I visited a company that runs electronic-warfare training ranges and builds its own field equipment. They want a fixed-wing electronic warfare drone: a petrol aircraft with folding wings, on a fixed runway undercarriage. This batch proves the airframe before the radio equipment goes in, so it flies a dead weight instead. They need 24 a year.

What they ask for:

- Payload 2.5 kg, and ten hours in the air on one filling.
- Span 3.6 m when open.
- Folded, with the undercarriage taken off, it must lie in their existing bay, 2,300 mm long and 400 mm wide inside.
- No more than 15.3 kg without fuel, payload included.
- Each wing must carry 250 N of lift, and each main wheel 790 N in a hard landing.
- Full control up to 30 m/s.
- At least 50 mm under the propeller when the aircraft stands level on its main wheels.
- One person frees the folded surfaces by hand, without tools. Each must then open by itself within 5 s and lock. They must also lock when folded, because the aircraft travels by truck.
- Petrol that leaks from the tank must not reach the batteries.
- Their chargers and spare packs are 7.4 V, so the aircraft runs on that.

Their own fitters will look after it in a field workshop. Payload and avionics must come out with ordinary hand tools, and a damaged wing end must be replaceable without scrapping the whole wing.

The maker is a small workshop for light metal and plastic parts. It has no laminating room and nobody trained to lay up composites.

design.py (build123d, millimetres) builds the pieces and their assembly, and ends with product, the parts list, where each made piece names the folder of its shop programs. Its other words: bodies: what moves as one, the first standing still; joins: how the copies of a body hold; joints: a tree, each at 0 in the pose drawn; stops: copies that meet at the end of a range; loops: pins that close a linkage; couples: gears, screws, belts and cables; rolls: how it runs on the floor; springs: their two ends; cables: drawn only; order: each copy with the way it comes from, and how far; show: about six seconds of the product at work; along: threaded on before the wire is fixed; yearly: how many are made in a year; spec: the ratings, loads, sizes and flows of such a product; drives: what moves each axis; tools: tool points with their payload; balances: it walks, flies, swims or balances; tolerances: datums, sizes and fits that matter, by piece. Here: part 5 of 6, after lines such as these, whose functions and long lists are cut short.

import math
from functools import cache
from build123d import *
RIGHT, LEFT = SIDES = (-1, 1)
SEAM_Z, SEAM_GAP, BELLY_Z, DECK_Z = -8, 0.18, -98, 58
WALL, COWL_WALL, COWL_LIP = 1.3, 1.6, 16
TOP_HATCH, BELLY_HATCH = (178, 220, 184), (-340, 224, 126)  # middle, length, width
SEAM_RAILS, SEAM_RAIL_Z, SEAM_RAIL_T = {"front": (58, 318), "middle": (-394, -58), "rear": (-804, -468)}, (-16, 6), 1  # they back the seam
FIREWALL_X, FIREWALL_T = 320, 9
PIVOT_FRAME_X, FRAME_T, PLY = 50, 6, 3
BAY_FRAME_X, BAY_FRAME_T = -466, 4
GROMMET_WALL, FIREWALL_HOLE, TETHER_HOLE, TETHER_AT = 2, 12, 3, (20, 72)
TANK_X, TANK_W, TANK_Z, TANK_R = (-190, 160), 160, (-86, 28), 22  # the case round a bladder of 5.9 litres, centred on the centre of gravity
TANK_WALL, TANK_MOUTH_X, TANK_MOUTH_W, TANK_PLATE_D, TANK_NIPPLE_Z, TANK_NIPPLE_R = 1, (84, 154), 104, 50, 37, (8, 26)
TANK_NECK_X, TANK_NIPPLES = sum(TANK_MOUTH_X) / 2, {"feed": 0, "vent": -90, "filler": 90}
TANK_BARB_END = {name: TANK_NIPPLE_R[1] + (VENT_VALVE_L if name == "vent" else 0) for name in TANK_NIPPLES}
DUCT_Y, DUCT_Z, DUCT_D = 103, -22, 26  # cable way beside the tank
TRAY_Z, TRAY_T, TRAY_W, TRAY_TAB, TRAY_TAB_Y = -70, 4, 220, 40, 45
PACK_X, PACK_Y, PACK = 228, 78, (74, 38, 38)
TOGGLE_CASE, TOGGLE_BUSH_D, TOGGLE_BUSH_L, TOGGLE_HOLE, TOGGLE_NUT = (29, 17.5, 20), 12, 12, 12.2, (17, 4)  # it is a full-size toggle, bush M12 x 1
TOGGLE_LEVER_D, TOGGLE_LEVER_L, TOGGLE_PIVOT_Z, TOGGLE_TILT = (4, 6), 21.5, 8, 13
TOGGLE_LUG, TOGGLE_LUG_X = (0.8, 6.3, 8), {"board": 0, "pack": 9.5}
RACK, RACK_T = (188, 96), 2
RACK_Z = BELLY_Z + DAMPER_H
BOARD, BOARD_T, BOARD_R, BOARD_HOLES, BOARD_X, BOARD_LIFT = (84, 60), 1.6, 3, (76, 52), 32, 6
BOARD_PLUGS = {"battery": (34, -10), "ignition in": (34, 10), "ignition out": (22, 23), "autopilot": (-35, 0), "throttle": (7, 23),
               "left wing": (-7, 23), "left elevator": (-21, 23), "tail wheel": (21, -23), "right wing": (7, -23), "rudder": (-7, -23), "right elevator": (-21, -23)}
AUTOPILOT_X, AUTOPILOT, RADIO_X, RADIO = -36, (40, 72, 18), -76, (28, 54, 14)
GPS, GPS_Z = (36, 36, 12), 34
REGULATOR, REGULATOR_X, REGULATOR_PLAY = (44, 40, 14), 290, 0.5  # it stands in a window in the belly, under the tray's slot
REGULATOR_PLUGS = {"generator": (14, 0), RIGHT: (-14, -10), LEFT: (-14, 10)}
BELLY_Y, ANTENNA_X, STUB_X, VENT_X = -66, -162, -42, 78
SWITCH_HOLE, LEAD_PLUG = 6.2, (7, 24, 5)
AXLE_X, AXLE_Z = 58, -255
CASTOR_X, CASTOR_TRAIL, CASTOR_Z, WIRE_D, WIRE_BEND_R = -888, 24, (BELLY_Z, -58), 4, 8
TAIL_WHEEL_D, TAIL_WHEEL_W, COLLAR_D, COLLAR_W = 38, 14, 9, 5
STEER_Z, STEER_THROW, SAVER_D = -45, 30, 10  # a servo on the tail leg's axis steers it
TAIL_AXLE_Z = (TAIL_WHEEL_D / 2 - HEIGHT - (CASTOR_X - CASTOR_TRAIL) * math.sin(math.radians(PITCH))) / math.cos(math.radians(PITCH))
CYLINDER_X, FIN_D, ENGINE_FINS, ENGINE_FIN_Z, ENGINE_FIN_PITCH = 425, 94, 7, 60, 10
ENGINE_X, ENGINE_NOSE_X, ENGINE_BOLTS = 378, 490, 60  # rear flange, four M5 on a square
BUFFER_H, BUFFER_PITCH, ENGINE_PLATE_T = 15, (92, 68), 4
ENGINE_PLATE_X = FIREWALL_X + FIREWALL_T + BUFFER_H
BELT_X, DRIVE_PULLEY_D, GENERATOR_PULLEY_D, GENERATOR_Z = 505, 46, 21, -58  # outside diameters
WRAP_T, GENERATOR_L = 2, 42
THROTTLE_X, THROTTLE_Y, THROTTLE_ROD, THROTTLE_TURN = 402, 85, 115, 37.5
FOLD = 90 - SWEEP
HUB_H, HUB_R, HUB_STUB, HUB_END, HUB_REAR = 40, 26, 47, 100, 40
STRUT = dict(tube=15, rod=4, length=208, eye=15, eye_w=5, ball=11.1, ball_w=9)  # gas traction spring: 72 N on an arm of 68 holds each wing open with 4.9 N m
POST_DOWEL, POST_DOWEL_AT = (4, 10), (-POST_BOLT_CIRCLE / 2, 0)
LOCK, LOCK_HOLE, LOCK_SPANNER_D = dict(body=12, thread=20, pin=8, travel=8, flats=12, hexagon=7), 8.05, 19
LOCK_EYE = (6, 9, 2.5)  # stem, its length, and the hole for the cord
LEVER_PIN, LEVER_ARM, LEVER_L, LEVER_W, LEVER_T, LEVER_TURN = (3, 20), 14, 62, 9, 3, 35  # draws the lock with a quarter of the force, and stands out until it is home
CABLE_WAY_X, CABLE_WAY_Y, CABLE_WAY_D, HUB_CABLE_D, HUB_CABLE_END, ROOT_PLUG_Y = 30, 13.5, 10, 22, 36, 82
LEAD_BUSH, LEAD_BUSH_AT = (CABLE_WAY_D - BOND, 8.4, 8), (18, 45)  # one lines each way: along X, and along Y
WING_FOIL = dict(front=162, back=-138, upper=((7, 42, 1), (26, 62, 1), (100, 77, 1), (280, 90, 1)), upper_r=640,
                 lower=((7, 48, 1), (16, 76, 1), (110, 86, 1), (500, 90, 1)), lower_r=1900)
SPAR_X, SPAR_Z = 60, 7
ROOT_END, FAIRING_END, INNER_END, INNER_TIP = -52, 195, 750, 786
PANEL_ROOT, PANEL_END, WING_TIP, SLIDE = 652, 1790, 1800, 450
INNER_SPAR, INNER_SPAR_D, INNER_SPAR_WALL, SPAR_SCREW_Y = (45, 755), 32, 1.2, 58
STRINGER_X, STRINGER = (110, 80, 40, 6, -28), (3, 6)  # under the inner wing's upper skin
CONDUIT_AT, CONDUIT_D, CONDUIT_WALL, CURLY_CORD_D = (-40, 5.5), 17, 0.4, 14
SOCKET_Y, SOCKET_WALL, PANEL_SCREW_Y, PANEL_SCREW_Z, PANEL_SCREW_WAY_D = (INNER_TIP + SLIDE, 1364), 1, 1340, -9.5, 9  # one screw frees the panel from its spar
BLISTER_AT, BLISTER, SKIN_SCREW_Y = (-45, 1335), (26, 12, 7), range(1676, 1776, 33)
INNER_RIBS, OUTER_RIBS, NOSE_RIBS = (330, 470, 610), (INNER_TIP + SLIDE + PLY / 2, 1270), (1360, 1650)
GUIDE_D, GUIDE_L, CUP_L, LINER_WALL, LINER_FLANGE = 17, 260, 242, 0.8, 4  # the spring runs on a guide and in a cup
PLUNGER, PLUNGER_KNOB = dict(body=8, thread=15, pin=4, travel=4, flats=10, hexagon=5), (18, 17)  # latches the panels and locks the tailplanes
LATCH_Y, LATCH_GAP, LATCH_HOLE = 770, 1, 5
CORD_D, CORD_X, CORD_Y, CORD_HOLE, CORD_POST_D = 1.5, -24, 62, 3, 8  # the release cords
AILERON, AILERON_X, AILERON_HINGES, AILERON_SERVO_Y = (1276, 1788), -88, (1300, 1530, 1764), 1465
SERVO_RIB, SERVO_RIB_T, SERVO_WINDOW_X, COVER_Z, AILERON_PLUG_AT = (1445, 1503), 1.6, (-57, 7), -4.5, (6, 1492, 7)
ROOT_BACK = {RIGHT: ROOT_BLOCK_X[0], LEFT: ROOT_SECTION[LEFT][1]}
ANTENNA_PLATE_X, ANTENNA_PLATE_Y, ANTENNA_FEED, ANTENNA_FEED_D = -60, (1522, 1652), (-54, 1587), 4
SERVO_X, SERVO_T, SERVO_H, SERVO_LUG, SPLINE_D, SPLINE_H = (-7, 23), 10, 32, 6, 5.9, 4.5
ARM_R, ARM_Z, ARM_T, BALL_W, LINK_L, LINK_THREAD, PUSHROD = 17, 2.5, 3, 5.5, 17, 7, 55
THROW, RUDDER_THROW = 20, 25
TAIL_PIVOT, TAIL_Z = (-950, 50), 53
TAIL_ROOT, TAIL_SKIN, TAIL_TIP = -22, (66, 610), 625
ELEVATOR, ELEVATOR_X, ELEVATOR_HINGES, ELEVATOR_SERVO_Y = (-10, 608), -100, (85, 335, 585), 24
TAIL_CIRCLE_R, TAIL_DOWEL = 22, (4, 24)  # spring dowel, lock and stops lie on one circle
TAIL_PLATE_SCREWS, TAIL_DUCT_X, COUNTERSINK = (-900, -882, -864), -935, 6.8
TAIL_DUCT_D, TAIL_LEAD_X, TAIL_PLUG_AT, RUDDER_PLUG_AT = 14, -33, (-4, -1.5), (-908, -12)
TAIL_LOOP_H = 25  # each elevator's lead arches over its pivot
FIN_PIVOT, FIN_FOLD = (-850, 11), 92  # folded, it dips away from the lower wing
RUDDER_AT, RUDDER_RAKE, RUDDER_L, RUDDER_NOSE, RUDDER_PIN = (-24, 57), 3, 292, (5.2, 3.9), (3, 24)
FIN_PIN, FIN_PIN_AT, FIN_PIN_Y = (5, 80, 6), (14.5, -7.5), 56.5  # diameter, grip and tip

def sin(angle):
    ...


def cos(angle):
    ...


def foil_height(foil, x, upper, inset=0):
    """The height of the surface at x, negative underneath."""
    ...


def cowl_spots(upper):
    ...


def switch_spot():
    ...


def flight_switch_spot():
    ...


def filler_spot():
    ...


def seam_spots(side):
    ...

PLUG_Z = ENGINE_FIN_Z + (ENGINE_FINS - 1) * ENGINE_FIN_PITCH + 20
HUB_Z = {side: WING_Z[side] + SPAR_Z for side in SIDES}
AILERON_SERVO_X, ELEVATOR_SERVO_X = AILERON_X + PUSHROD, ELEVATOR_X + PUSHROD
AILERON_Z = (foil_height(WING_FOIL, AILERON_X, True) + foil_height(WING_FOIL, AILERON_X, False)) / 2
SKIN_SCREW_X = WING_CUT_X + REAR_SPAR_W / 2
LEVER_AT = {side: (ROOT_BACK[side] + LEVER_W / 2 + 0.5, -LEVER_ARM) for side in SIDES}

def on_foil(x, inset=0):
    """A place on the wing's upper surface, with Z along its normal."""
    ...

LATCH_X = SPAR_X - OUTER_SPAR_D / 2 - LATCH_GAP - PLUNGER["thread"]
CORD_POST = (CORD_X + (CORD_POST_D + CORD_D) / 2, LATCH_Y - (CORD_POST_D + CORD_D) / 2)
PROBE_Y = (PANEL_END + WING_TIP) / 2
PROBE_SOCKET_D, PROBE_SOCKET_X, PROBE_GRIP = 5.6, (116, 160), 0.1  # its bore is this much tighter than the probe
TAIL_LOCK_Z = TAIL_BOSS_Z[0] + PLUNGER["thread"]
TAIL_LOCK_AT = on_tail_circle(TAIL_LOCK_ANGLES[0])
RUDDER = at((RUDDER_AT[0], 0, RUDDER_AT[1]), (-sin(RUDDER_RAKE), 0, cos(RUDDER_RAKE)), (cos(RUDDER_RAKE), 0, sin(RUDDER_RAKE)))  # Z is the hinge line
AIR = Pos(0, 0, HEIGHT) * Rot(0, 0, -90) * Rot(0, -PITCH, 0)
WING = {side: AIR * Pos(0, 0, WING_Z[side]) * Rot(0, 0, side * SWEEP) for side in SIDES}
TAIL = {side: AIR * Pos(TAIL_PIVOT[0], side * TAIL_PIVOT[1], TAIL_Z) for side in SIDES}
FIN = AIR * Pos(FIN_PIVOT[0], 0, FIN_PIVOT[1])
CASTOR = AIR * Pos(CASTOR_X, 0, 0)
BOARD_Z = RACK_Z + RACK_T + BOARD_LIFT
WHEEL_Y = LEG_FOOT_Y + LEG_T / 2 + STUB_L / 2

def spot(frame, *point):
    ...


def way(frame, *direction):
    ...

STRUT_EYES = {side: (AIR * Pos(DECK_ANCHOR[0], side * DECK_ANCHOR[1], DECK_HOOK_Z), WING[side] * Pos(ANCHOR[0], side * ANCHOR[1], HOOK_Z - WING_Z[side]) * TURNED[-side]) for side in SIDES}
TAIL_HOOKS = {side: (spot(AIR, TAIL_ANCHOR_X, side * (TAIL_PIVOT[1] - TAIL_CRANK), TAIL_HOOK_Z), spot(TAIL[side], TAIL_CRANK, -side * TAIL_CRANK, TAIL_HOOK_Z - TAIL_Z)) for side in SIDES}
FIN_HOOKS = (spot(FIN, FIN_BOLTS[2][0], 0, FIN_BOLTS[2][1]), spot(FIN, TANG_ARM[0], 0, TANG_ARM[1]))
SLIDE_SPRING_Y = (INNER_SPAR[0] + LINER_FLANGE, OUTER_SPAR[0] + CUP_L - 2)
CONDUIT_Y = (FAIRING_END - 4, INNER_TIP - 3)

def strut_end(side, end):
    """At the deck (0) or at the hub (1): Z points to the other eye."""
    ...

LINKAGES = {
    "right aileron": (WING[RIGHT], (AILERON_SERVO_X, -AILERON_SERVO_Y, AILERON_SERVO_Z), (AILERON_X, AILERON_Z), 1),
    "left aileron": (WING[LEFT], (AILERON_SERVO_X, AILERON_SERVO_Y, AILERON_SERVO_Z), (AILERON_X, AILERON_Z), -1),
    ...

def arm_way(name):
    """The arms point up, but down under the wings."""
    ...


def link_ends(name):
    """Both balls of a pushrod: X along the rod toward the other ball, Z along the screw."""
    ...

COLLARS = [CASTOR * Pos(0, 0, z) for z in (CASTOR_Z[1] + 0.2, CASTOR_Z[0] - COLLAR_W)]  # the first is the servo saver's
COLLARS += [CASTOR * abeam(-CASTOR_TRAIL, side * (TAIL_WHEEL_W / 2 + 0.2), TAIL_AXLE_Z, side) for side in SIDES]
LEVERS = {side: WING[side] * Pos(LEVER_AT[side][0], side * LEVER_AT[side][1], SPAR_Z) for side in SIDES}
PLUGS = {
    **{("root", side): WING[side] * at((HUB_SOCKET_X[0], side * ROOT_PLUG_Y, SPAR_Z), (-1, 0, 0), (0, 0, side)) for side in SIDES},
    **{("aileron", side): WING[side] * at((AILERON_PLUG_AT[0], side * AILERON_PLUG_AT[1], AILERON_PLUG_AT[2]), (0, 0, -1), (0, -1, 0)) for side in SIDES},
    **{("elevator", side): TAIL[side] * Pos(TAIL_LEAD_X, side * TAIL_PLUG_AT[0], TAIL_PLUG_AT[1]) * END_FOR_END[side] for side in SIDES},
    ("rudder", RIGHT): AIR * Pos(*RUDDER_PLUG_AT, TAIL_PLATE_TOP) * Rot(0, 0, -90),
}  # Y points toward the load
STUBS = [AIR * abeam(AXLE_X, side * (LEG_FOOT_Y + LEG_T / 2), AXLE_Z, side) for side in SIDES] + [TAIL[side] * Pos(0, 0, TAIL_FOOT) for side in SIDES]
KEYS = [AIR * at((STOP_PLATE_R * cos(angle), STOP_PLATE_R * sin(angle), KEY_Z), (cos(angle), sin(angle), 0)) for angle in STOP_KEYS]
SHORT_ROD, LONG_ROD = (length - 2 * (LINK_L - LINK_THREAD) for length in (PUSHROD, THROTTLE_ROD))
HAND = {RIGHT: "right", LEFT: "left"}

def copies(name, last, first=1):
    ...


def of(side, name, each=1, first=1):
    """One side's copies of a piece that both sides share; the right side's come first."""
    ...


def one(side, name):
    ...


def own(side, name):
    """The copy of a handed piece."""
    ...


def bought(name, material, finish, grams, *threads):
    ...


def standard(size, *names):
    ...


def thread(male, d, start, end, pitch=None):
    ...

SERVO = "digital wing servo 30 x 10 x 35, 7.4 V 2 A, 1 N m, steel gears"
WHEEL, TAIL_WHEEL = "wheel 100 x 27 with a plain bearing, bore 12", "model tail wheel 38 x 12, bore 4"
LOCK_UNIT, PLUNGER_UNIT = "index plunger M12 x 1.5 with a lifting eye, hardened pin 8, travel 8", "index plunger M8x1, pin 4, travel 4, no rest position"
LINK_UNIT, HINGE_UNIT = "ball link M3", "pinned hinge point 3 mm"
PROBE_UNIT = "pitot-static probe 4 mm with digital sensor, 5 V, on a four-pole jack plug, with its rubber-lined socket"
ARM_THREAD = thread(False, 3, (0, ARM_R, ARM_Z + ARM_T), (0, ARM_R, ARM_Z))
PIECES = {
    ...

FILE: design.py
    "Satellite receiver": bought("satellite receiver with patch antenna, 5 V 0.1 A", "PC", "black plastic", 25),
    "Datalink antenna": bought("stub antenna 900 MHz, 33 long", "TPU", "black plastic", 7),
    "Diversity antenna": bought("stub antenna 900 MHz, 20 long", "TPU", "black plastic", 5),
    "Plate antenna": bought("printed plate antenna 130 mm with its receiver, 5 V 0.1 A, serial lead, on an adhesive foot", "FR4", "#9aa4c0 plastic", 20),
    "Airspeed probe": bought(PROBE_UNIT, "aluminium", "aluminium", 8),
    "Probe socket": bought(PROBE_UNIT, "rubber NBR", "black rubber", 0.8),
    "Tyre": bought(WHEEL, "foam", "#77726c rubber", 55),
    "Wheel hub": bought(WHEEL, "aluminium", "aluminium", 55),
    "Tail tyre": bought(TAIL_WHEEL, "rubber", "black rubber", 8),
    "Tail wheel hub": bought(TAIL_WHEEL, "aluminium", "aluminium", 5),
    "Shaft collar": bought("shaft collar 4 x 9 x 5, tapped M3", "brass", "chrome", 2, thread(False, 3, (0, COLLAR_D / 2, COLLAR_W / 2), (0, WIRE_D / 2, COLLAR_W / 2))),
    "Fin pin": bought("detent pin 5 x 80 with a pull knob, stainless, 20 N to draw", "stainless steel", "stainless steel", 15),
    "Tailplane bush": bought("flanged composite bush 12 x 14 x 12, flange 20", "mild steel strip with sintered bronze and PTFE lining", "tin-plated steel", 5),
    "Hub bush": bought("flanged composite bush 35 x 39 x 16, flange 47", "mild steel strip with sintered bronze and PTFE lining", "tin-plated steel", 36),
    "Lock body": bought(LOCK_UNIT, "steel", "blackened steel", 13, thread(True, LOCK["body"], (0, 0, 0), (0, 0, -LOCK["thread"]), 1.5)),
    "Lock pin": bought(LOCK_UNIT, "steel", "blackened steel", 14),
    **{name: bought(PLUNGER_UNIT, "steel", "zinc steel", 6) for name in ("Latch body", "Tail lock body")},
    **{name: bought(PLUNGER_UNIT, "steel", "black plastic", 6) for name in ("Latch pin", "Tail lock pin")},
    **{name: bought("large or penny washer ISO7093 M4, 12 x 1, zinc steel", "mild steel", "zinc steel", 0.8) for name in ("Frame washer", "Anchor washer", "Case washer")},
    **{name: bought("large or penny washer ISO7093 M6, 18 x 1.6, zinc steel", "mild steel", "zinc steel", 2.8) for name in ("Stub washer", "Buffer washer")},
    "Servo": bought(SERVO, "aluminium", "black paint", 25),
    "Servo arm": bought(SERVO, "aluminium", "black paint", 3, ARM_THREAD),
    "Rudder servo": bought(SERVO + ", bare spline", "aluminium", "black paint", 25),
    "Rudder spline": bought(SERVO + ", bare spline", "steel", "steel", 1),
    "Steering servo": bought(SERVO + ", with a servo saver for a 4 mm shaft", "aluminium", "black paint", 25),
    "Servo saver": bought(SERVO + ", with a servo saver for a 4 mm shaft", "aluminium", "aluminium", 4,
                          thread(False, 3, *[(r, 0, STEER_Z - CASTOR_Z[1] - 0.2 - COLLAR_W / 2) for r in (SAVER_D / 2, WIRE_D / 2)])),
    "Link ball": bought(LINK_UNIT, "brass", "brass", 0.8),
    "Link eye": bought(LINK_UNIT, "PA6", "black plastic", 0.4, thread(False, 3, (LINK_L, 0, 0), (LINK_L - LINK_THREAD - 1, 0, 0))),
    "Hinge fork": bought(HINGE_UNIT, "PA6", "white plastic", 0.1),
    "Hinge tongue": bought(HINGE_UNIT, "PA6", "white plastic", 0.2),
    "Grommet": bought("open rubber grommet 14 x 10 for 5 mm plate", "rubber EPDM", "black rubber", 0.8),
    "Firewall grommet": bought("rubber grommet 12 x 8 for a 9 mm panel", "rubber NBR", "black rubber", 1),
    "Board spacer": bought("aluminium spacer 6 x 3.2 x 6", "aluminium", "aluminium", 0.3),
    **standard("TAPPING 2.9x9.5", "Cowl screw", "Top hatch screw", "Belly hatch screw"),
    **standard("TAPPING 2.2x6.5", "Cover screw", "Servo screw", "Rudder servo screw", "Steering servo screw", "Seam screw", "Skin screw"),
    **standard("ISO7089 M3", "Generator washer"),
    **standard("ISO7380 M3x10", "Generator screw"),
    **standard("ISO4762 M3x12", "Board screw", "Link screw"),
    **standard("ISO4762 M4x40", "Fin bolt"),
    **standard("ISO4762 M4x50", "Spinner screw"),
    **standard("ISO4762 M5x16", "Leg screw"),
    **standard("ISO4762 M5x25", "Short post screw"),
    **standard("ISO4762 M5x35", "Deck post screw"),
    **standard("ISO4762 M5x40", "Long post screw"),
    **standard("ISO4762 M5x45", "Engine screw"),
    **standard("ISO4762 M6x12", "Post screw", "Tail stop screw"),
    **standard("ISO4762 M6x50", "Stub bolt"),
    **standard("ISO4762 M6x40", "Ballast bolt"),
    **standard("ISO7380 M4x6", "Damper screw", "Spar screw"),
    **standard("ISO7380 M4x10", "Panel screw"),
    **standard("ISO7380 M4x16", "Frame screw", "Anchor screw"),
    **standard("ISO10642 M3x12", "Tail plate screw"),
    **standard("ISO4026 M3x3", "Collar screw"),
    **standard("ISO4026 M3x5", "Pulley set screw"),
    **standard("ISO4026 M4x10", "Key screw"),
    **standard("ISO4026 M5x12", "Driver set screw"),
    **standard("ISO10511 M4", "Damper nut", "Fin nut"),
    **standard("ISO7040 M6", "Buffer nut", "Engine plate nut", "Stub nut", "Tail stop nut"),
    **standard("ISO4032 M3", "Pushrod nut", "Link nut", "Board nut"),
    **standard("ISO4032 M4", "Panel nut"),
    **standard("ISO4035 M10x1", "Filler nut"),
    **standard("ISO4035 M6x0.75", "Switch nut"),
    **standard("ISO2338 {}x{}".format(*TAIL_DOWEL), "Spring dowel"),
    **standard("ISO2338 {}x{}".format(*POST_DOWEL), "Post dowel"),
    **standard("ISO2338 {}x{}".format(*RUDDER_PIN), "Rudder pin"),
    **standard("ISO2338 {}x{}".format(*LEVER_PIN), "Lever pin"),
    **standard(f"ROD M3x{SHORT_ROD}", "Pushrod"),
    **standard(f"ROD M3x{LONG_ROD}", "Throttle rod"),
}

bodies = {
    "fuselage": ["Hull-1"],
    "propeller": ["Crankshaft-1", "Propeller driver-1", "Driver set screw-1", "Spinner backplate-1", "Propeller-1", "Propeller nut-1", "Spinner-1", "Spinner screw-1"],
    "generator": ["Generator shaft-1", "Generator pulley-1", "Pulley set screw-1"],
    "throttle": ["Throttle lever-1"],
    "castor": ["Tail leg-1", "Servo saver-1", *copies("Shaft collar", 3), *copies("Collar screw", 4)],
    "tail wheel": ["Tail tyre-1", "Tail wheel hub-1"],
    "fin": ["Fin-1", "Fin tang-1", "Rudder pin-1", "Rudder servo-1", *copies("Rudder servo screw", 2)],
    "fin pin": ["Fin pin-1"],
    "rudder": ["Rudder-1", "Rudder spline-1"],
}


def joint(name, kind, on, frame, point, axis, span=None, moves=None, **more):
    return {"name": name, "type": kind, "on": on, "moves": moves or name, "at": spot(frame, *point), "axis": way(frame, *axis), **({"range": list(span)} if span else {}), **more}


def bonded(base, *others):
    return [[base, other, "glue"] for other in others]


def stop(name, value, *between):
    return {"joint": name, "at": value, "between": list(between)}


X, Y, Z = (1, 0, 0), (0, 1, 0), (0, 0, 1)
FIN_PIN_OUT = FIN_PIN[1] + FIN_PIN[2] + 2

# Each fold is freed by hand, opened by its spring, and locked both open and folded.
# A hinge that has no range here and lies in a linkage goes as far as its servo takes it.
joints = [
    joint("propeller", "hinge", "fuselage", AIR, (ENGINE_NOSE_X, 0, 0), X),
    joint("generator", "hinge", "fuselage", AIR, (ENGINE_NOSE_X, 0, GENERATOR_Z), X),
    joint("throttle", "hinge", "fuselage", AIR, (THROTTLE_X, THROTTLE_Y, 0), Y),
    joint("castor", "hinge", "fuselage", CASTOR, (0, 0, CASTOR_Z[0]), Z, (-STEER_THROW, STEER_THROW)),
    joint("tail wheel", "hinge", "castor", CASTOR, (-CASTOR_TRAIL, 0, TAIL_AXLE_Z), Y),
    joint("fin fold", "hinge", "fuselage", FIN, (0, 0, 0), Y, (0, FIN_FOLD), "fin", after={"fin pin": FIN_PIN_OUT}, holds_by=["Fin pin-1", "Fin tang-1"]),
    joint("fin pin", "slide", "fuselage", FIN, (FIN_PIN_AT[0], 0, FIN_PIN_AT[1]), Y, (0, FIN_PIN_OUT), comes_out=True),
    joint("rudder", "hinge", "fin", FIN * RUDDER, (0, 0, 0), Z, (-RUDDER_THROW, RUDDER_THROW)),
]
stops = [stop("fin fold", 0, "Fin-1", "Tail plate-1"), stop("fin fold", FIN_FOLD, "Fin tang-1", "Fin sleeve-2")]
springs = [{"copy": "Fin spring-1", "from": ["fuselage", FIN_HOOKS[0]], "to": ["fin", FIN_HOOKS[1]]}]
drives = [
    {"joint": "propeller", "by": ["Engine-1", "Crankshaft-1"], "rated": 3.2, "peak": 3.5, "speed": 8500 * 6},
    {"joint": "rudder", "by": ["Rudder servo-1", "Rudder spline-1"], "rated": 0.4, "peak": 1, "speed": 400},
    {"joint": "castor", "by": ["Steering servo-1", "Servo saver-1"], "rated": 0.4, "peak": 1, "speed": 400},
]
RAILS = [own(side, f"{kind} seam rail") for side in SIDES for kind in SEAM_RAILS]
joins = [
    *bonded("Hull-1", "Deck-1", "Tail cone-1", "Belly hatch frame-1", "Firewall-1", "Bay frame-1", "Vent elbow-1", "Datalink antenna-1", "Diversity antenna-1", "Charge regulator-1",
            "Tank case-1", "Drain tube-1", "Belly keel-1", *RAILS, *copies("Pivot frame", 2), *copies("Tank frame", 2), *copies("Fin case side", 2)),
    *bonded("Deck-1", "Tail cone-1", "Top hatch frame-1", "Firewall-1", "Bay frame-1", *RAILS, *copies("Deck stringer", 2), *copies("Deck rail", 2),
            *copies("Pivot frame", 2), *copies("Fin case side", 2)),
    *bonded("Tank case-1", "Drain tube-1", *copies("Pivot frame", 2)),
    *bonded("Payload tray-1", *copies("Ballast nut", 2)),
    *bonded("Tail plate-1", "Lead plug-7"),
    *bonded("Firewall-1", "Payload tray-1", "Throttle bracket-1", "Ignition module-1", *copies("Anchor block", 2)),
    *bonded("Tank frame-2", "Payload tray-1"),
    *bonded("Bay frame-1", "Satellite receiver-1", *copies("Fin case side", 2)),
    *bonded("Avionics rack-1", "Autopilot-1", "Datalink radio-1"),  # these and the other boxes of electronics sit on foam tape
    *bonded("Vent elbow-1", "Vent pipe-1"),
    *bonded("Base plate-1", "Post dowel-1"),
    *bonded("Fin case side-1", "Fin cheek-1", "Case washer-1"),
    *bonded("Fin case side-2", "Fin cheek-2", "Case washer-4", "Fin pin guide-1"),
    *bonded("Case washer-1", "Fin nut-1"),  # so that the fin's bolt can be drawn from outside
    *bonded("Fin-1", "Fin tang-1", "Rudder pin-1"),
    *bonded("Left root fairing-1", "Root bumper-1"),
    *bonded("Left wing tip-1", "Probe socket-1"),
    ["Probe socket-1", "Airspeed probe-1", "press"],  # pulled out by hand
    *bonded("Left outer skin-1", "Plate antenna-1"),
    *bonded("Rudder-1", "Rudder spline-1"),
    ["Exhaust hose-1", "Silencer-1", "press"],  # stretched over the outlet
    ["Hose clamp-1", "Exhaust hose-1", "clamp"],
    ["Silencer wrap-1", "Silencer-1", "tie"],
]
loops = []
couples = [{"follows": "generator", "drive": "propeller", "between": ["Generator pulley-1", "Propeller driver-1"], "belt": "Generator belt-1"}]

for side in SIDES:
    hand, wing, tail = HAND[side], WING[side], TAIL[side]
    panel_ribs = [*of(side, "Outer rib", 2), *of(side, "Nose rib", 2), own(side, "servo rib")]
    deck_ball, hub_ball = of(side, "Wing spring ball", 2)
    bodies |= {
        f"{hand} wheel": [one(side, "Tyre"), one(side, "Wheel hub")],
        f"{hand} wing": [one(side, "Wing hub"), *of(side, "Hub bush", 2), *of(side, "Lead bush", 2), one(side, "Lock body"), own(side, "root fairing"), one(side, "Inner spar"), one(side, "Spar screw"), *of(side, "Inner rib", 3),
                         one(side, "Inner skin"), own(side, "tip rib"), one(side, "Latch body"), one(side, "Panel spring"), *of(side, "Wing stringer", len(STRINGER_X)), hub_ball,
                         *[one(side, name) for name in ("Inner trailing edge", "Lead conduit", "Spring guide", "Lever pin", "Lever washer", "Lead plug")],
                         *(["Root bumper-1", "Long spring post-1", "Long post screw-1"] if side == LEFT else ["Short spring post-1", "Short post screw-1"])],
        f"{hand} spring": of(side, "Wing spring"),
        f"{hand} spring rod": of(side, "Wing spring rod"),
        f"{hand} lock lever": of(side, "Lock lever"),
        f"{hand} lock": of(side, "Lock pin"),
        f"{hand} latch": of(side, "Latch pin"),
        f"{hand} panel": [own(side, "outer skin"), one(side, "Outer spar"), *of(side, "Slide ring", 2), own(side, "collar"), *panel_ribs, own(side, "servo cover"), *of(side, "Cover screw", 2),
                          *[one(side, name) for name in ("Spring cup", "Panel buffer", "Spar nose", "Panel nut", "Panel screw", "Spar socket", "Outer trailing edge", "Panel blister")],
                          *of(side, "Wear band", 2), *of(side, "Skin screw", len(SKIN_SCREW_Y)), *of(side, "Lead plug", 1, 3),
                          own(side, "wing rear spar"), own(side, "wing tip"), one(side, "Servo"), *of(side, "Servo screw", 2), *of(side, "Hinge fork", 3), *(["Probe socket-1", "Airspeed probe-1", "Plate antenna-1"] if side == LEFT else [])],
        f"{hand} aileron": [own(side, "aileron"), one(side, "Aileron horn"), *of(side, "Hinge tongue", 3)],
        f"{hand} tailplane": [own(side, "tailplane root"), own(side, "tailplane rear spar"), *of(side, "Tailplane rib", 2), *of(side, "Servo", 1, 3), *of(side, "Servo screw", 2, 5), *of(side, "Hinge fork", 3, 7),
                              *of(side, "Tailplane bush", 2), *of(side, "Lead plug", 1, 5), *[one(side, name) for name in ("Spring dowel", "Tail lock body", "Tailplane spar", "Tailplane skin", "Tailplane tip")]],
        f"{hand} tail lock": of(side, "Tail lock pin"),
        f"{hand} elevator": [own(side, "elevator"), one(side, "Elevator horn"), *of(side, "Hinge tongue", 3, 7)],
    }
    joints += [
        joint(f"{hand} wheel", "hinge", "fuselage", AIR, (AXLE_X, side * WHEEL_Y, AXLE_Z), Y),
        joint(f"{hand} wing fold", "hinge", "fuselage", wing, (0, 0, SPAR_Z), (0, 0, side), (0, FOLD), f"{hand} wing",
              after={f"{hand} lock lever": LEVER_TURN, "fin fold": FIN_FOLD}, holds_by=[one(side, "Lock pin"), "Wing post-1"]),
        joint(f"{hand} lock", "slide", f"{hand} wing", wing, (-HUB_REAR, 0, SPAR_Z), (-1, 0, 0), (0, LOCK["travel"]), holds_by=[one(side, "Lock body"), one(side, "Lock pin")]),
        joint(f"{hand} lock lever", "hinge", f"{hand} wing", LEVERS[side], (0, 0, 0), (0, 0, side), (0, LEVER_TURN), holds_by=[one(side, "Lever washer"), one(side, "Lock lever")]),
        joint(f"{hand} spring", "ball", "fuselage", strut_end(side, 0), (0, 0, 0), Z),
        joint(f"{hand} spring rod", "slide", f"{hand} spring", strut_end(side, 0), (0, 0, STRUT["length"]), Z),
        joint(f"{hand} panel slide", "slide", f"{hand} wing", wing, (SPAR_X, side * INNER_SPAR[1], SPAR_Z), (0, -side, 0), (0, SLIDE), f"{hand} panel",
              after={f"{hand} latch": PLUNGER["travel"]}, holds_by=[one(side, "Latch pin"), one(side, "Outer spar")]),
        joint(f"{hand} latch", "slide", f"{hand} wing", wing, (LATCH_X, side * LATCH_Y, SPAR_Z), (-1, 0, 0), (0, PLUNGER["travel"]), holds_by=[one(side, "Latch body"), one(side, "Latch pin")]),
        joint(f"{hand} aileron", "hinge", f"{hand} panel", wing, (AILERON_X, side * AILERON_HINGES[1], AILERON_Z), Y),
        joint(f"{hand} tailplane fold", "hinge", "fuselage", tail, (0, 0, 0), (0, 0, -side), (0, 90), f"{hand} tailplane",
              after={f"{hand} tail lock": PLUNGER["travel"]}, holds_by=[one(side, "Tail lock pin"), "Tail plate-1"]),
        joint(f"{hand} tail lock", "slide", f"{hand} tailplane", tail, (TAIL_LOCK_AT[0], side * TAIL_LOCK_AT[1], TAIL_LOCK_Z), Z, (0, PLUNGER["travel"]),
              holds_by=[one(side, "Tail lock body"), one(side, "Tail lock pin")]),
        joint(f"{hand} elevator", "hinge", f"{hand} tailplane", tail, (ELEVATOR_X, side * ELEVATOR_HINGES[1], 0), Y),
    ]
    loops += [{"between": [f"{hand} spring rod", f"{hand} wing"], "type": "ball", "at": spot(STRUT_EYES[side][1], 0, 0, 0)}]
    couples += [{"follows": f"{hand} lock", "drive": f"{hand} lock lever", "ratio": LOCK["travel"] / LEVER_TURN, "cable": True}]
    stops += [
        stop(f"{hand} lock lever", 0, one(side, "Lock lever"), own(side, "root fairing")),
        *[stop(f"{hand} wing fold", angle, one(side, "Wing hub"), "Stop post-1") for angle in (0, FOLD)],
        stop(f"{hand} panel slide", 0, one(side, "Panel buffer"), own(side, "tip rib")),
        stop(f"{hand} panel slide", SLIDE, panel_ribs[0], own(side, "tip rib")),
        *[stop(f"{hand} tailplane fold", angle, own(side, "tailplane root"), screw) for angle, screw in zip((0, 90), of(side, "Tail stop screw", 2))],
    ]
    springs += [
        {"copy": one(side, "Panel spring"), "from": [f"{hand} wing", spot(wing, SPAR_X, side * SLIDE_SPRING_Y[0], SPAR_Z)], "to": [f"{hand} panel", spot(wing, SPAR_X, side * SLIDE_SPRING_Y[1], SPAR_Z)]},
        {"copy": one(side, "Tailplane spring"), "from": ["fuselage", TAIL_HOOKS[side][0]], "to": [f"{hand} tailplane", TAIL_HOOKS[side][1]]},
    ]
    joins += [
        *[[one(side, "Wing hub"), bush, "press"] for bush in of(side, "Hub bush", 2)],
        *bonded(one(side, "Wing hub"), own(side, "root fairing"), one(side, "Inner spar"), one(side, "Lead plug"), *of(side, "Lead bush", 2)),
        *bonded(own(side, "root fairing"), one(side, "Lever pin"), one(side, "Lead conduit")),
        *bonded(one(side, "Inner spar"), own(side, "root fairing"), own(side, "tip rib"), one(side, "Spring guide"), *of(side, "Inner rib", 3)),
        *bonded(one(side, "Inner skin"), own(side, "root fairing"), own(side, "tip rib"), one(side, "Inner trailing edge"), *of(side, "Inner rib", 3), *of(side, "Wing stringer", len(STRINGER_X))),
        *bonded(own(side, "tip rib"), one(side, "Latch body"), one(side, "Lead conduit")),
        *bonded(one(side, "Outer spar"), *of(side, "Slide ring", 2), *[one(side, name) for name in ("Spring cup", "Panel buffer", "Spar nose")]),
        *bonded(one(side, "Spar nose"), one(side, "Panel nut")),
        *bonded(one(side, "Spar socket"), *panel_ribs[:3]),
        *bonded(own(side, "servo rib"), *of(side, "Lead plug", 1, 3)),
        *bonded(own(side, "tailplane root"), *of(side, "Lead plug", 1, 5)),
        *bonded(own(side, "outer skin"), *panel_ribs, own(side, "collar"), own(side, "wing rear spar"), own(side, "wing tip"), one(side, "Outer trailing edge"), one(side, "Panel blister")),
        *bonded(own(side, "wing rear spar"), *panel_ribs[2:], *of(side, "Hinge fork", 3)),
        *bonded(own(side, "aileron"), one(side, "Aileron horn"), *of(side, "Hinge tongue", 3)),
        *bonded(own(side, "tailplane root"), *of(side, "Tailplane bush", 2), *[one(side, name) for name in ("Spring dowel", "Tail lock body", "Tailplane spar", "Tailplane skin")]),
        *bonded(one(side, "Tailplane spar"), *of(side, "Tailplane rib", 2)),
        *bonded(one(side, "Tailplane skin"), *of(side, "Tailplane rib", 2), one(side, "Tailplane tip"), own(side, "tailplane rear spar")),
        *bonded(own(side, "tailplane rear spar"), *of(side, "Hinge fork", 3, 7)),
        *bonded(own(side, "elevator"), one(side, "Elevator horn"), *of(side, "Hinge tongue", 3, 7)),
        [one(side, "Battery strap"), one(side, "Battery pack"), "tie"],  # closed by hook and loop
        [one(side, "Battery strap"), "Payload tray-1", "tie"],
    ]

RODS = [*copies("Pushrod", 4), "Throttle rod-1"]
for k, (name, carrier) in enumerate(zip(LINKAGES, ("right panel", "left panel", "right tailplane", "left tailplane", "fuselage"))):
    frame, spline = LINKAGES[name][:2]
    near, far = link_ends(name)
    throw = THROTTLE_TURN if name == "throttle" else THROW
    bodies[f"{name} servo"] = [f"Servo arm-{k + 1}", f"Link ball-{2 * k + 1}", f"Link screw-{2 * k + 1}", f"Link nut-{2 * k + 1}"]
    bodies[f"{name} rod"] = [RODS[k], *copies("Link eye", 2 * k + 2, 2 * k + 1), *copies("Pushrod nut", 2 * k + 2, 2 * k + 1)]
    bodies[name] += [f"Link ball-{2 * k + 2}", f"Link screw-{2 * k + 2}", f"Link nut-{2 * k + 2}"]
    joints += [joint(f"{name} servo", "hinge", carrier, frame, spline, Y, (-throw, throw)), joint(f"{name} rod", "hinge", f"{name} servo", near, (0, 0, 0), Z)]
    loops += [{"between": [f"{name} rod", name], "at": spot(far, 0, 0, 0), "axis": way(far, *Z)}]
    drives += [{"joint": f"{name} servo", "by": [f"Servo-{k + 1}", f"Servo arm-{k + 1}"], "rated": 0.4, "peak": 1, "speed": 400}]


# ---------------------------------------------------------------- order of assembly

AFT, STARBOARD, BELOW = (-1, 0, 0), (0, -1, 0), (0, 0, -1)


def put(names, direction=None, travel=0, frame=AIR):
    step = {"put": [names] if isinstance(names, str) else list(names)}
    return {**step, "from": way(frame, *direction), "travel": travel} if direction else step


def group(name, *steps):
    return {"group": name, "steps": list(steps)}


def along_toggle(name, out):
    """The way leads along the flight switch's bush and its leaning lever."""
    place = AIR * flight_switch_spot()
    return {"put": [name], "path": [way(place, 0, 0, out * TOGGLE_BUSH_L), way(place * Rot(0, -TOGGLE_TILT, 0), 0, 0, out * TOGGLE_LEVER_L)]}


def linkage_steps(k):
    """A pushrod is made up with both its ball links, offered to the arms and screwed on."""
    name = list(LINKAGES)[k]
    near, far = link_ends(name)
    ends = [[f"Link eye-{n}", f"Link ball-{n}"] for n in (2 * k + 1, 2 * k + 2)]
    frame, away = LINKAGES[name][0], (0, 0, 30 * arm_way(name))
    near_way, far_way = ((0, 0, 120), (260, 0, 0)) if name == "throttle" else (away, away)
    return [group(f"{name} rod", put(ends[0]), put(RODS[k], X, 12, near), *[put(nut, X, LONG_ROD, near) for nut in copies("Pushrod nut", 2 * k + 2, 2 * k + 1)], put(ends[1], X, 12, near)),
            {"put": [f"@{name} rod"], "path": [way(near, *Z), way(frame, *far_way)]},
            put(copies("Link screw", 2 * k + 2, 2 * k + 1), Z, 14, near),
            *[{"put": [nut], "path": [way(near, 0, 0, -4), way(frame, *out)]} for nut, out in zip(copies("Link nut", 2 * k + 2, 2 * k + 1), (near_way, far_way))]]


def servo_steps(k, direction, frame):
    return [put([f"Servo-{k + 1}", f"Servo arm-{k + 1}"], direction, 60, frame), put(copies("Servo screw", 2 * k + 2, 2 * k + 1), direction, 30, frame)]


def surface_steps(side, name, first, frame):
    return [*[put(unit, AFT, 20, frame) for unit in zip(of(side, "Hinge fork", 3, first), of(side, "Hinge tongue", 3, first))],
            put(own(side, name), AFT, 30, frame), put(one(side, f"{name.title()} horn"), (0, 0, arm_way(name)), 20, frame)]


def stub_steps(k, *carried):
    """The stub goes on, then what turns on it, then washer, bolt and nut."""
    n, place = k + 1, STUBS[k]
    return [put(f"Stub axle-{n}", Z, 20, place), put(carried, Z, 40, place), put(f"Stub washer-{n}", Z, 20, place), put(f"Stub bolt-{n}", Z, 50, place), put(f"Stub nut-{n}", BELOW, 15, place)]


def wing_steps(side):
    """Spar, ribs and strips are glued in the open; the skin is passed over them, held apart at its trailing edge, and then let close on the glue."""
    hand, wing, out, back, k = HAND[side], WING[side], (0, side, 0), (0, -side, 0), int(side == LEFT)
    lower, upper = of(side, "Hub bush", 2)
    inner_ring, outer_ring = of(side, "Slide ring", 2)
    ribs, post, eye = [*of(side, "Outer rib", 2), *of(side, "Nose rib", 2)], "Long" if side == LEFT else "Short", STRUT_EYES[side][1]
    return group(
        f"{hand} wing",
        put(one(side, "Wing hub")), put(lower, BELOW, 20, wing), put(upper, Z, 20, wing),
        *[put(bush, end, 70, wing) for bush, end in zip(of(side, "Lead bush", 2), (X, out))],
        put(own(side, "root fairing"), Z, 80, wing), put(one(side, "Lead plug"), BELOW, 40, wing),
        *([put("Root bumper-1", X, 50, wing)] if side == LEFT else []),
        group(f"{hand} inner spar", put(one(side, "Inner spar")), put(one(side, "Spring guide"), back, GUIDE_L + 5, wing)),
        put(f"@{hand} inner spar", out, 200, wing), put(one(side, "Spar screw"), BELOW, 20, wing),
        *[put(rib, out, 450, wing) for rib in of(side, "Inner rib", 3)],
        put(one(side, "Lead conduit"), out, 440, wing), put(of(side, "Wing stringer", len(STRINGER_X)), out, 430, wing), put(one(side, "Inner trailing edge"), AFT, 20, wing),
        put(one(side, "Inner skin"), out, 600, wing), put(one(side, "Panel spring"), out, 720, wing),
        group(f"{hand} outer spar", put(one(side, "Outer spar")), put(one(side, "Panel buffer"), back, 245, wing), put(outer_ring, back, 240, wing), put(inner_ring, back, 25, wing),
              {"put": of(side, "Wear band", 2), "in_place": "opened"}, put(one(side, "Spring cup"), back, CUP_L + 5, wing),
              group(f"{hand} spar nose", put(one(side, "Spar nose")), put(one(side, "Panel nut"), BELOW, 10, wing)), put(f"@{hand} spar nose", out, 25, wing)),
        put(f"@{hand} outer spar", out, 250, wing), put(own(side, "tip rib"), out, 650, wing),
        {"put": [one(side, "Latch body"), one(side, "Latch pin")], "path": [way(wing, -20, 0, 0), way(wing, 0, 0, -40)]},
        group(
            f"{hand} panel",
            put(one(side, "Spar socket")), put(ribs[1], back, 40, wing), put(ribs[0], back, 10, wing), put(ribs[2], out, 10, wing),
            put(own(side, "wing rear spar"), AFT, 20, wing), put([own(side, "servo rib"), ribs[3]], X, 20, wing), put(of(side, "Lead plug", 1, 3), BELOW, 30, wing),
            put(one(side, "Outer trailing edge"), AFT, 20, wing), put(own(side, "outer skin"), out, 1150, wing),
            put(of(side, "Skin screw", len(SKIN_SCREW_Y)), Z, 15, wing * on_foil(SKIN_SCREW_X)), put(one(side, "Panel blister"), Z, 15, wing),
            put(own(side, "wing tip"), out, 20, wing), put(own(side, "collar"), back, 20, wing),
            *([put("Probe socket-1", X, 50, wing), put("Airspeed probe-1", X, 50, wing), put("Plate antenna-1", Z, 20, wing)] if side == LEFT else []),
            *servo_steps(k, BELOW, wing), put(own(side, "servo cover"), BELOW, 20, wing), put(of(side, "Cover screw", 2), BELOW, 20, wing),
            *surface_steps(side, "aileron", 1, wing), *linkage_steps(k),
        ),
        put(f"@{hand} panel", out, 730, wing), put(one(side, "Panel screw"), BELOW, 20, wing),
        put(f"{post} spring post-1", Z, 40, eye), put([one(side, "Wing spring"), one(side, "Wing spring rod"), *of(side, "Wing spring ball", 2)], Z, 40, eye), put(f"{post} post screw-1", Z, 45, eye),
    )


def mount_steps(side, travel):
    """A wing goes onto the post; then its spring is screwed to the deck, and its lock and lever go in."""
    return [wing_steps(side), put(f"@{HAND[side]} wing", Z, travel), put(one(side, "Deck post screw"), Z, 40),
            put([one(side, "Lock body"), one(side, "Lock pin")], AFT, 130, WING[side]),
            *[put(one(side, name), AFT, 20, WING[side]) for name in ("Lock lever", "Lever washer")], put(one(side, "Lever pin"), Z, 40)]

def tail_steps(side):
    tail, out, k = TAIL[side], (0, side, 0), 2 + (side == LEFT)
    return group(
        f"{HAND[side]} tailplane",
        put(own(side, "tailplane root")), *[put(bush, end, 20, tail) for bush, end in zip(of(side, "Tailplane bush", 2), (BELOW, Z))], put(one(side, "Spring dowel"), BELOW, 30, tail),
        put(of(side, "Lead plug", 1, 5), Z, 20, tail), put([one(side, "Tail lock body"), one(side, "Tail lock pin")], Z, 40, tail), put(one(side, "Tailplane spar"), out, 80, tail),
        *[put(rib, out, 200, tail) for rib in of(side, "Tailplane rib", 2)],
        put(one(side, "Tailplane skin"), out, 350, tail), put(own(side, "tailplane rear spar"), out, 560, tail), put(one(side, "Tailplane tip"), out, 20, tail),
        *servo_steps(k, Z, tail), *surface_steps(side, "elevator", 7, tail), *linkage_steps(k),
    )


order = [
    put("Hull-1"), put("Belly hatch frame-1", Z, 120), put("Vent elbow-1", Z, 120), put(["Datalink antenna-1", "Diversity antenna-1", "Vent pipe-1", "Charge regulator-1"], BELOW, 20),
    put("Filler seal-1", Z, 10, AIR * filler_spot()), put("Filler valve-1", Z, 30, AIR * filler_spot()), put("Filler nut-1", BELOW, 30, AIR * filler_spot()),
    put("Power switch-1", BELOW, 25, AIR * switch_spot()), put("Switch nut-1", Z, 25, AIR * switch_spot()),
    along_toggle("Flight switch-1", -1), along_toggle("Flight switch nut-1", 1),  # 1.5 N m; sealant fills the tab's hole
    group(
        "engine bay",
        put("Firewall-1"), put(copies("Firewall grommet", 3), X, 15), put("Payload tray-1", AFT, 20), put(copies("Ballast nut", 2), BELOW, 15), put("Tank frame-2", AFT, 20),
        put("Throttle bracket-1", AFT, 20), *servo_steps(4, Z, AIR), put("Ignition module-1", X, 20),
        put(copies("Anchor block", 2), Z, 30), put(copies("Anchor washer", 2), X, 20), put(copies("Anchor screw", 2), X, 20),
        put(copies("Battery pack", 2), Z, 150), {"put": copies("Battery strap", 2), "in_place": "threaded"},
    ),
    put("@engine bay", Z, 160), put("Tank frame-1", Z, 120), put("Belly keel-1", Z, 120),
    group(
        "centre section",
        put("Base plate-1"), put("Post dowel-1", Z, 20), put("Wing post-1", Z, 20), put(copies("Post screw", 6), Z, 20), put("Stop post-1", Z, 20),
        put(["Right leg-1", "Left leg-1"], BELOW, 20), put(copies("Leg screw", 6), Z, 20),
        put("Pivot frame-1", AFT, 20), put("Pivot frame-2", X, 50),
        *[put(copies(name, last, last - 3), end, 20) for name in ("Frame washer", "Frame screw") for last, end in ((4, AFT), (8, X))],
        put("Tank case-1", X, 300),
    ),
    put("@centre section", Z, 420), put("Drain tube-1", BELOW, 20),
    group(
        "tail gear",
        put("Tail leg-1"), put("Shaft collar-3", STARBOARD, 40), put(["Tail wheel hub-1", "Tail tyre-1"], STARBOARD, 30), put("Shaft collar-2", STARBOARD, 20), put("Shaft collar-1", Z, 60),
        group("tail cone", put("Tail cone-1"), put(["Steering servo-1", "Servo saver-1"], AFT, 80), put(copies("Steering servo screw", 2), AFT, 20)),
        put("@tail cone", Z, 60), *[put(f"Collar screw-{k + 1}", Y, 30, place) for k, place in enumerate(COLLARS)],
    ),
    put("@tail gear", Z, 200),
    group(
        "fin case",
        put("Fin case side-2"), put("Fin cheek-2", STARBOARD, 10), put(copies("Case washer", 6, 4), Y, 10), put(copies("Fin bolt", 3), Y, 45),
        *[put(names, STARBOARD, 40) for names in (copies("Fin sleeve", 3), "Fin washer-2", "Fin tang-1", "Fin washer-1", "Fin spring-1", "Fin cheek-1", "Fin case side-1",
                                                  copies("Case washer", 3), copies("Fin nut", 3))],
        put("Bay frame-1", X, 20), put("Satellite receiver-1", X, 20), put("Fin pin guide-1", Y, 10),
    ),
    put("@fin case", Z, 160),
    group(
        "power unit",
        put(["Engine-1", "Crankshaft-1", "Carburettor-1", "Throttle lever-1", "Air filter-1", "Silencer-1", "Plug cap-1", "Plug boot-1"]),
        {"put": ["Silencer wrap-1"], "in_place": "wound"}, put(copies("Engine spacer", 4), AFT, 20),
        group("engine mount", put("Engine plate-1"), put(copies("Engine buffer", 4), AFT, 25), put(copies("Engine plate nut", 4), X, 25)),
        put("@engine mount", AFT, 40), put(copies("Engine screw", 4), AFT, 50),
        put("Generator bracket-1", X, 120), put(copies("Generator screw", 2), X, 20),
        {"put": ["Generator-1", "Generator shaft-1"], "path": [way(AIR, -28, 0, 0), way(AIR, 0, 0, -60)]}, put(copies("Generator washer", 2), X, 20), put(copies("Generator screw", 4, 3), X, 20),
        put("Propeller driver-1", X, 120), put("Driver set screw-1", Z, 25), put("Generator pulley-1", X, 30), put("Pulley set screw-1", Z, 8),
        {"put": ["Generator belt-1"], "in_place": "wound"},
    ),
    put("@power unit", X, 220), *[{"put": copies(name, 4), "path": [way(AIR, -22, 0, 0), way(AIR, 0, -10, 0), way(AIR, 0, 0, 200)]} for name in ("Buffer washer", "Buffer nut")], *linkage_steps(4),
    group("deck", put("Deck-1"), put(["Top hatch frame-1", *copies("Deck stringer", 2)], BELOW, 80), put(copies("Deck rail", 2), Z, 20), put(RAILS, BELOW, 30),
          *[put(f"Seam screw-{k + 1}", Z, 15, AIR * place) for k, place in enumerate(seam_spots(RIGHT) + seam_spots(LEFT))]),
    put("@deck", Z, 260), put(copies("Deck spring post", 2), Z, 20),
    {"put": ["Fuel tank-1"], "in_place": "opened"}, put("Payload ballast-1", Z, 150), put(copies("Ballast bolt", 2), Z, 140),
    *stub_steps(0, "Wheel hub-1", "Tyre-1"), *stub_steps(1, "Wheel hub-2", "Tyre-2"),
    group(
        "avionics",
        put("Avionics rack-1"), put(copies("Rack damper", 4), BELOW, 20), put(copies("Damper nut", 4), Z, 20), put(copies("Board spacer", 4), Z, 20), put("Power board-1", Z, 20),
        put(copies("Board screw", 4), Z, 20), put(copies("Board nut", 4), BELOW, 20), put(["Autopilot-1", "Datalink radio-1"], Z, 20), put("Belly hatch-1", BELOW, 20), put(copies("Damper screw", 4), BELOW, 20),
    ),
    put("@avionics", BELOW, 50), put(copies("Belly hatch screw", 6), BELOW, 20), put("Top hatch-1", Z, 20), put(copies("Top hatch screw", 6), Z, 20),
    put("Lower cowl-1", X, 280), put("Upper cowl-1", X, 280),
    *[put(f"Cowl screw-{k + 1}", Z, 20, AIR * place) for k, place in enumerate(cowl_spots(True) + cowl_spots(False))],
    put("Exhaust hose-1", BELOW, 25), put("Hose clamp-1", BELOW, 50),
    put("Spinner backplate-1", X, 80), put("Propeller-1", X, 60), put("Propeller nut-1", X, 25), put("Spinner-1", X, 90), put("Spinner screw-1", X, 70),
    put("Tail plate-1", AFT, 130), put(copies("Tail plate screw", 6), Z, 20), put(copies("Tail spring post", 2), Z, 20), put("Grommet-1", Z, 15), put("Lead plug-7", Z, 15),
    put(copies("Tail stop screw", 4), Z, 20), put(copies("Tail stop nut", 4), BELOW, 20),
    group(
        "fin",
        put("Fin-1"), group("rudder", put(["Rudder servo-1", "Rudder spline-1"]), put("Rudder-1", Z, 10, FIN * RUDDER)),
        put("@rudder", STARBOARD, 30), put(copies("Rudder servo screw", 2), STARBOARD, 20), put("Rudder pin-1", Z, 40, FIN * RUDDER),
    ),
    put("@fin", Z, 130), put("Fin pin-1", Y, FIN_PIN_OUT),
    *[step for side in SIDES for step in (tail_steps(side), *stub_steps(2 + (side == LEFT), f"@{HAND[side]} tailplane"), put(one(side, "Tailplane spring"), (0, side, 0), 40))],
    put("Thrust sleeve-1", Z, 140), put("Pedestal-1", Z, 150),
    *mount_steps(RIGHT, 130), put("Stop plate-1", Z, 60), *[put(f"Key screw-{k + 1}", Z, 11, place) for k, place in enumerate(KEYS)],
    *mount_steps(LEFT, 70), put("Pivot cap-1", Z, 20),
]


# ---------------------------------------------------------------- leads and hoses

def cable(d, finish, *runs):
    """Each run is a body, its axes and points along the way; a point may carry its direction."""
    stations = [(body, Vector(spot(frame, *p[:3])), way(frame, *p[3]) if len(p) > 3 else None) for body, frame, *points in runs for p in points]
    through = []
    for k, (body, here, direction) in enumerate(stations):
        legs = [b[1] - a[1] for a, b in zip(stations[max(k - 1, 0):k + 1], stations[max(k - 1, 0) + 1:k + 2])]
        heading = sum((leg / leg.length ** 2 for leg in legs), Vector()).normalized()
        through.append([body, list(here), direction or [round(v, 6) for v in heading]])
    return {"d": d, "finish": finish, "through": through}


def inboard(*points):
    return ("fuselage", AIR, *points)


def socket(name):
    x, y = BOARD_PLUGS[name]
    return BELLY_HATCH[0] + BOARD_X + x, y, BOARD_Z + BOARD_T, Z


def autopilot(x, y, direction=Z):
    return BELLY_HATCH[0] + AUTOPILOT_X + x, y, RACK_Z + RACK_T + AUTOPILOT[2] + 3, direction


def radio(x, y, direction=Z):
    return BELLY_HATCH[0] + RADIO_X + x, y, RACK_Z + RACK_T + RADIO[2] + 3, direction


def pack(side, x):
    return PACK_X + x, side * PACK_Y, TRAY_Z + TRAY_T + PACK[2] + 3, BELOW


def regulator(name, direction=Z):
    x, y = REGULATOR_PLUGS[name]
    return REGULATOR_X + x, y, BELLY_Z + REGULATOR[2] + 3, direction


def switch(x, out):
    place = switch_spot()
    return *spot(place, x, 0, -WALL - 14), way(place, 0, 0, out)


def flight_switch(lug, out):
    place = flight_switch_spot()
    return *spot(place, TOGGLE_LUG_X[lug], 0, -WALL - TOGGLE_CASE[2] - TOGGLE_LUG[2]), way(place, 0, 0, out)


def duct(side, y, z, end=TANK_X[1] + 6):
    """A lane beside the tank, through both pivot frames."""
    return [(x, side * (DUCT_Y + y), DUCT_Z + z, X) for x in (TANK_X[0] - 10, -PIVOT_FRAME_X - FRAME_T, PIVOT_FRAME_X + FRAME_T, end) if x <= end]


def plug(body, name, side, end):
    """The supply's end (-1) or the load's end (1) of an in-line plug."""
    return body, PLUGS[name, side], (0, end * LEAD_PLUG[1] / 2, LEAD_PLUG[2] / 2, Y)


def wing_lead(d, side, lane, start):
    """In braided sleeving over the tank, up the post and through the hub to the plug at the wing's root."""
    y, z, body = side * (4 + abs(lane)), SPAR_Z + lane, f"{HAND[side]} wing"
    return cable(d, LEAD,
                 inboard(start, (start[0] + 12, start[1] * 0.9, -30), (-240, y + lane, 24), (-190, y + lane, 33.5, X), (-20, y + lane, 33.5, X), (-5, y / 2 + lane, 50, Z), (-5, lane + side * 3, HUB_Z[side] - 22, Z)),
                 (body, WING[side], (0, side * 8, z - 2), *[(x, side * CABLE_WAY_Y, z, X) for x in (12, LEAD_BUSH_AT[0] + LEAD_BUSH[2])], (36.5, side * 24, z, (0, side, 0)),
                  *[(CABLE_WAY_X, side * (LEAD_BUSH_AT[1] + dy), z, (0, side, 0)) for dy in (0, LEAD_BUSH[2])]), plug(body, "root", side, -1))


def panel_leads(side):
    """One curly cord, 300 long when slack, is stretched from the root to the panel's first rib, and draws itself into the conduit as the panel comes in.
    Its coils are drawn as the tube that they fill"""
    wing, panel, frame = f"{HAND[side]} wing", f"{HAND[side]} panel", WING[side]
    start, end = ((CONDUIT_AT[0], side * y, CONDUIT_AT[1], (0, side, 0)) for y in (CONDUIT_Y[0], SOCKET_Y[0] - 4))
    along = [(x, side * y, z, (0, side, 0)) for x, y, z in ((CONDUIT_AT[0], OUTER_RIBS[1], 5), (10, NOSE_RIBS[0], 6.5), (SPAR_X, SERVO_RIB[0], SPAR_Z))]
    branch = lambda d, *points: cable(d, LEAD, (panel, frame, end, *along), *points)
    leads = [cable(3.5, LEAD, plug(wing, "root", side, 1), (wing, frame, (0, side * 140, 6), start)),
             cable(CURLY_CORD_D, LEAD, (wing, frame, start, (CONDUIT_AT[0], side * INNER_TIP, CONDUIT_AT[1], (0, side, 0))), (panel, frame, end)),
             branch(3.5, (panel, frame, (46, side * 1482, 5)), plug(panel, "aileron", side, -1)),
             cable(3, LEAD, plug(panel, "aileron", side, 1), (panel, frame, (AILERON_SERVO_X + SERVO_X[1], side * AILERON_PLUG_AT[1], AILERON_PLUG_AT[2] - LEAD_PLUG[2] / 2, AFT)))]
    if side == LEFT:
        leads += [branch(2, (panel, frame, (SPAR_X, NOSE_RIBS[1], SPAR_Z, Y), (80, 1780, 3), (PROBE_SOCKET_X[0], PROBE_Y, 0, X))),
                  branch(2, (panel, frame, (40, 1540, 4), (-38, 1582, 3), (*ANTENNA_FEED, foil_height(WING_FOIL, ANTENNA_FEED[0], True), Z)))]
    return leads


def lock_cord(side):
    hand = HAND[side]
    return cable(CORD_D, "white rubber", (f"{hand} lock", WING[side], (-HUB_REAR - LOCK["hexagon"] - LOCK_EYE[1], 0, SPAR_Z, AFT)),
                 (f"{hand} lock lever", WING[side], (LEVER_AT[side][0] + LEVER_W / 2, 0, SPAR_Z, AFT)))


def latch_cord(side):
    """From the latch out through the back of the wing's root, where it ends in a finger loop."""
    wing, knob, back = f"{HAND[side]} wing", LATCH_X - PLUNGER["hexagon"] - PLUNGER_KNOB[1], ROOT_BACK[side]
    inward = [(CORD_X, side * y, SPAR_Z, (0, -side, 0)) for y in (CORD_POST[1], *INNER_RIBS[::-1], FAIRING_END - 5)]
    loop = [(back + 4, side * CORD_Y, SPAR_Z, AFT), *[(back - dx, side * (CORD_Y + dy), SPAR_Z) for dx, dy in ((4, 0), (16, 8), (27, 0), (16, -8), (6, -2))]]
    return cable(CORD_D, "white rubber", (f"{HAND[side]} latch", WING[side], (knob, side * LATCH_Y, SPAR_Z, AFT)),
                 (wing, WING[side], (CORD_POST[0], side * LATCH_Y, SPAR_Z, AFT), *inward, (-50, side * 90, SPAR_Z), *loop))


def tether(z):
    """A slack loop of wire rope, crimped behind the firewall, keeps the engine if its buffers tear."""
    y, front = TETHER_AT[0] / 2, ENGINE_PLATE_X + ENGINE_PLATE_T
    return cable(1.5, "stainless steel", inboard((FIREWALL_X - 8, 0, z, Y), (FIREWALL_X, y, z, X), (front, y, z, X), (front + 9, 0, z, STARBOARD),
                                                 (front, -y, z, AFT), (FIREWALL_X, -y, z, AFT), (FIREWALL_X - 8, -1, z, Y)))


def tank(nipple):
    out = cos(TANK_NIPPLES[nipple]), sin(TANK_NIPPLES[nipple]), 0
    return TANK_NECK_X + TANK_BARB_END[nipple] * out[0], TANK_BARB_END[nipple] * out[1], TANK_NIPPLE_Z, out


def tail_lead(name, side, z):
    x, y = socket(name)[:2]
    return socket(name), (x - 14, y + side * 8, -45), (-400, side * 50, z - 24), (BAY_FRAME_X, side * 48, z - 22, AFT), (-700, side * 24, z - 24), (-858, side * 22, z - 18, AFT)


def elevator_lead(side):
    """Up through the tail plate and in a loop over the pivot, so that the fold bends it and never pulls it."""
    body, x, out = f"{HAND[side]} tailplane", TAIL_DUCT_X - 1.5, (0, side, 0)
    return cable(3, LEAD,
                 inboard(*tail_lead(f"{HAND[side]} elevator", side, 6), (-897, side * 20, 8), (-916, side * 10, 13), (-928, side * 4, 16),
                         (x, side * 1.7, 25, Z), (x, side * 1.7, 34, Z), (x, side * 22, TAIL_Z + TAIL_LOOP_H, out)),
                 (body, TAIL[side], (-3, side * -3, TAIL_LOOP_H, AFT), (TAIL_LEAD_X + 12, side * TAIL_ROOT, TAIL_LOOP_H, (0, -side, 0)),
                  (TAIL_LEAD_X + 6, side * (TAIL_ROOT - 14), 13), (TAIL_LEAD_X, side * TAIL_ROOT, 1, out)), plug(body, "elevator", side, -1))


# Supply rails
#   Flight rail, 7.4 V 7 A (14 A peak): right pack, flight switch (one pole, 20 A DC), the board's 15 A fuse, then seven servo sockets (2 A peak each), each behind its own 3 A fuse.
#     Its lead is a twisted pair of AWG 16 ETFE wire: plus is soldered to the switch's lugs and sleeved, and minus runs past them unbroken.
#   Logic rail, 5 V 1.5 A: the board's regulator, fed from whichever pack is higher through a 2 A fuse and a diode each, so that it outlives a sag or
#     a blown fuse on the flight rail; autopilot, and through it the radio, both receivers, airspeed probe and head sensor.
#   Ignition rail, 7.4 V 1 A: left pack, miniature power switch, the board's fuse and relay, ignition module, plug. The Hall sensor plugs into the module.
#   Charging, 8.4 V: generator (120 W, 80 W in the cruise) and regulator, 10 A to the right pack's rail and 3 A to the left's. All rails together take 77 W.
# Each servo has its own driver and position sensor, and takes its pulses from the autopilot through the board.
# Stop: the relay is open unless the autopilot holds it closed; the power switch cuts the spark and the flight switch the servos by hand.
LEAD, POWER, HOSE = "black rubber", "#c0281e rubber", "yellow rubber"
cables = [
    cable(4, POWER, inboard(socket("battery"), (-262, 6, -45), (-236, 72, -28), *duct(LEFT, -5, 5), (192, 97, -19), (235, 90, -21), (273, 84, -22, X), (285, 89, -23.5), flight_switch("board", 1))),
    cable(4, POWER, inboard(flight_switch("pack", -1), (292, 40, -24), (287, -30, -23), (260, -56, -21), (222, -69, -6), (206, -76, -11), pack(RIGHT, -28))),
    cable(3, POWER, inboard(socket("ignition in"), (-262, 26, -50), (-234, 80, -32), *duct(LEFT, 3, 7), (200, 104, -12), (226, 100, -16), switch(-3, 1))),
    cable(3, POWER, inboard(switch(3, -1), (243, 96, -10), (216, 80, -6), pack(LEFT, -28))),
    cable(3, LEAD, inboard(socket("ignition out"), (-272, 40, -52), (-236, 88, -36), *duct(LEFT, 4, -6), (270, 106, -39), (FIREWALL_X, 104, -40, X), (FIREWALL_X + FIREWALL_T, 104, -40, X), (356, 104, -41, X), (366, 94.5, -42), (352, 85, -42, AFT))),
    cable(3, LEAD, inboard(socket("throttle"), (-288, 42, -48), (-240, 84, -32), *duct(LEFT, -5, -4), (196, 78, -14), (250, 38, -4), (280, 34, 0), (THROTTLE_X - THROTTLE_ROD + 8, THROTTLE_Y - SERVO_H, 0, Y))),
    cable(4, LEAD, inboard((ENGINE_NOSE_X - GENERATOR_L, 0, GENERATOR_Z, AFT), (395, 0, -48), (370, 2, -28), (352, 2, -6), (FIREWALL_X + FIREWALL_T, 1.8, 0, AFT), (FIREWALL_X, 1.8, 0, AFT),
                           (303, 1.5, -18, BELOW), (303, 0, -56, BELOW), regulator("generator", BELOW))),
    cable(4, POWER, inboard(regulator(RIGHT), (277, -10, -52, Z), (276, -26, -22), (264, -58, -8), pack(RIGHT, 28))),
    cable(3, POWER, inboard(regulator(LEFT), (277, 10, -52, Z), (276, 26, -22), (262, 58, -10), pack(LEFT, 28))),
    cable(5, "#c8c8c8 rubber", inboard((339, 78, -7, Z), (342, 76, 22), (354, 58, 48), (358, 30, 80), (356, 6, 125), (361, 0, 153), (CYLINDER_X - 46, 0, PLUG_Z + 22, X))),
    cable(3, LEAD, inboard((478, 19, -8, Y), (466, 42, -24), (420, 62, -40), (352, 69, -42, AFT))),
    cable(3, POWER, inboard(autopilot(12, -24), (-345, -40, -38), (-260, -86, -20), *duct(RIGHT, -5, 5), (200, -90, -2), (270, -36, 14), (FIREWALL_X, -2.2, 0, X), (FIREWALL_X + FIREWALL_T, -2.2, 0, X),
                            (350, -8, 8), (361, -12, 30), (363, -12, 112), (372, -12, 130), (CYLINDER_X - 36, -13, 132, X))),
    cable(4, POWER, inboard((339, 66, -7, Z), (342, 63, 18), (351, 55, 45), (360, 34, 54), (366, 4, 62), (367, -4, 84), (368, -4, 108), (CYLINDER_X - 46, -4, 122, X))),  # the ignition's earth
    cable(3, LEAD, inboard(socket("autopilot"), (-345, 0, -54), (-354, 0, -47), autopilot(12, 0, BELOW))),
    cable(3, LEAD, inboard(autopilot(-12, 0), (-405, 0, -44), radio(-7, 0, BELOW))),
    cable(3, LEAD, inboard(autopilot(-12, 24), (-415, 12, -20), (BAY_FRAME_X + BAY_FRAME_T + GPS[0] / 2, 0, GPS_Z - GPS[2] - 3, Z))),
    cable(2, LEAD, inboard(radio(0, -18), (-396, -44, -46), (-260, -88, -34), (-192, -96, -34), (-170, -88, -66), (-163, -72, -84), (ANTENNA_X, BELLY_Y, BELLY_Z + 5, BELOW))),
    cable(2, LEAD, inboard(radio(0, 18), (-396, -10, -34), (-260, -88, -28), *duct(RIGHT, 3, -5, -PIVOT_FRAME_X), (-36, -102, -42), (-38, -88, -70), (-41, -72, -84), (STUB_X, BELLY_Y, BELLY_Z + 5, BELOW))),
    *[wing_lead(3.5, side, 0, socket(f"{HAND[side]} wing")) for side in SIDES],
    wing_lead(2, LEFT, 2.8, autopilot(12, 24)),
    wing_lead(2, LEFT, -2.8, radio(7, 0)),
    *[lead for side in SIDES for lead in panel_leads(side)],
    *[elevator_lead(side) for side in SIDES],
    *[cable(3, LEAD, plug(f"{HAND[side]} tailplane", "elevator", side, 1), (f"{HAND[side]} tailplane", TAIL[side], (TAIL_LEAD_X, side * ELEVATOR_SERVO_Y, 1, (0, side, 0)))) for side in SIDES],
    cable(2.5, LEAD, inboard(*tail_lead("rudder", RIGHT, 1), (-897, -24, 4), (-916, -12, 9), (-927, -3, 14), (TAIL_DUCT_X + 2.5, 0, 25, Z), (TAIL_DUCT_X + 2.5, 0, 34, Z), (-938, -5, 45), (-938, -13, 40)),
          plug("fuselage", "rudder", RIGHT, -1)),
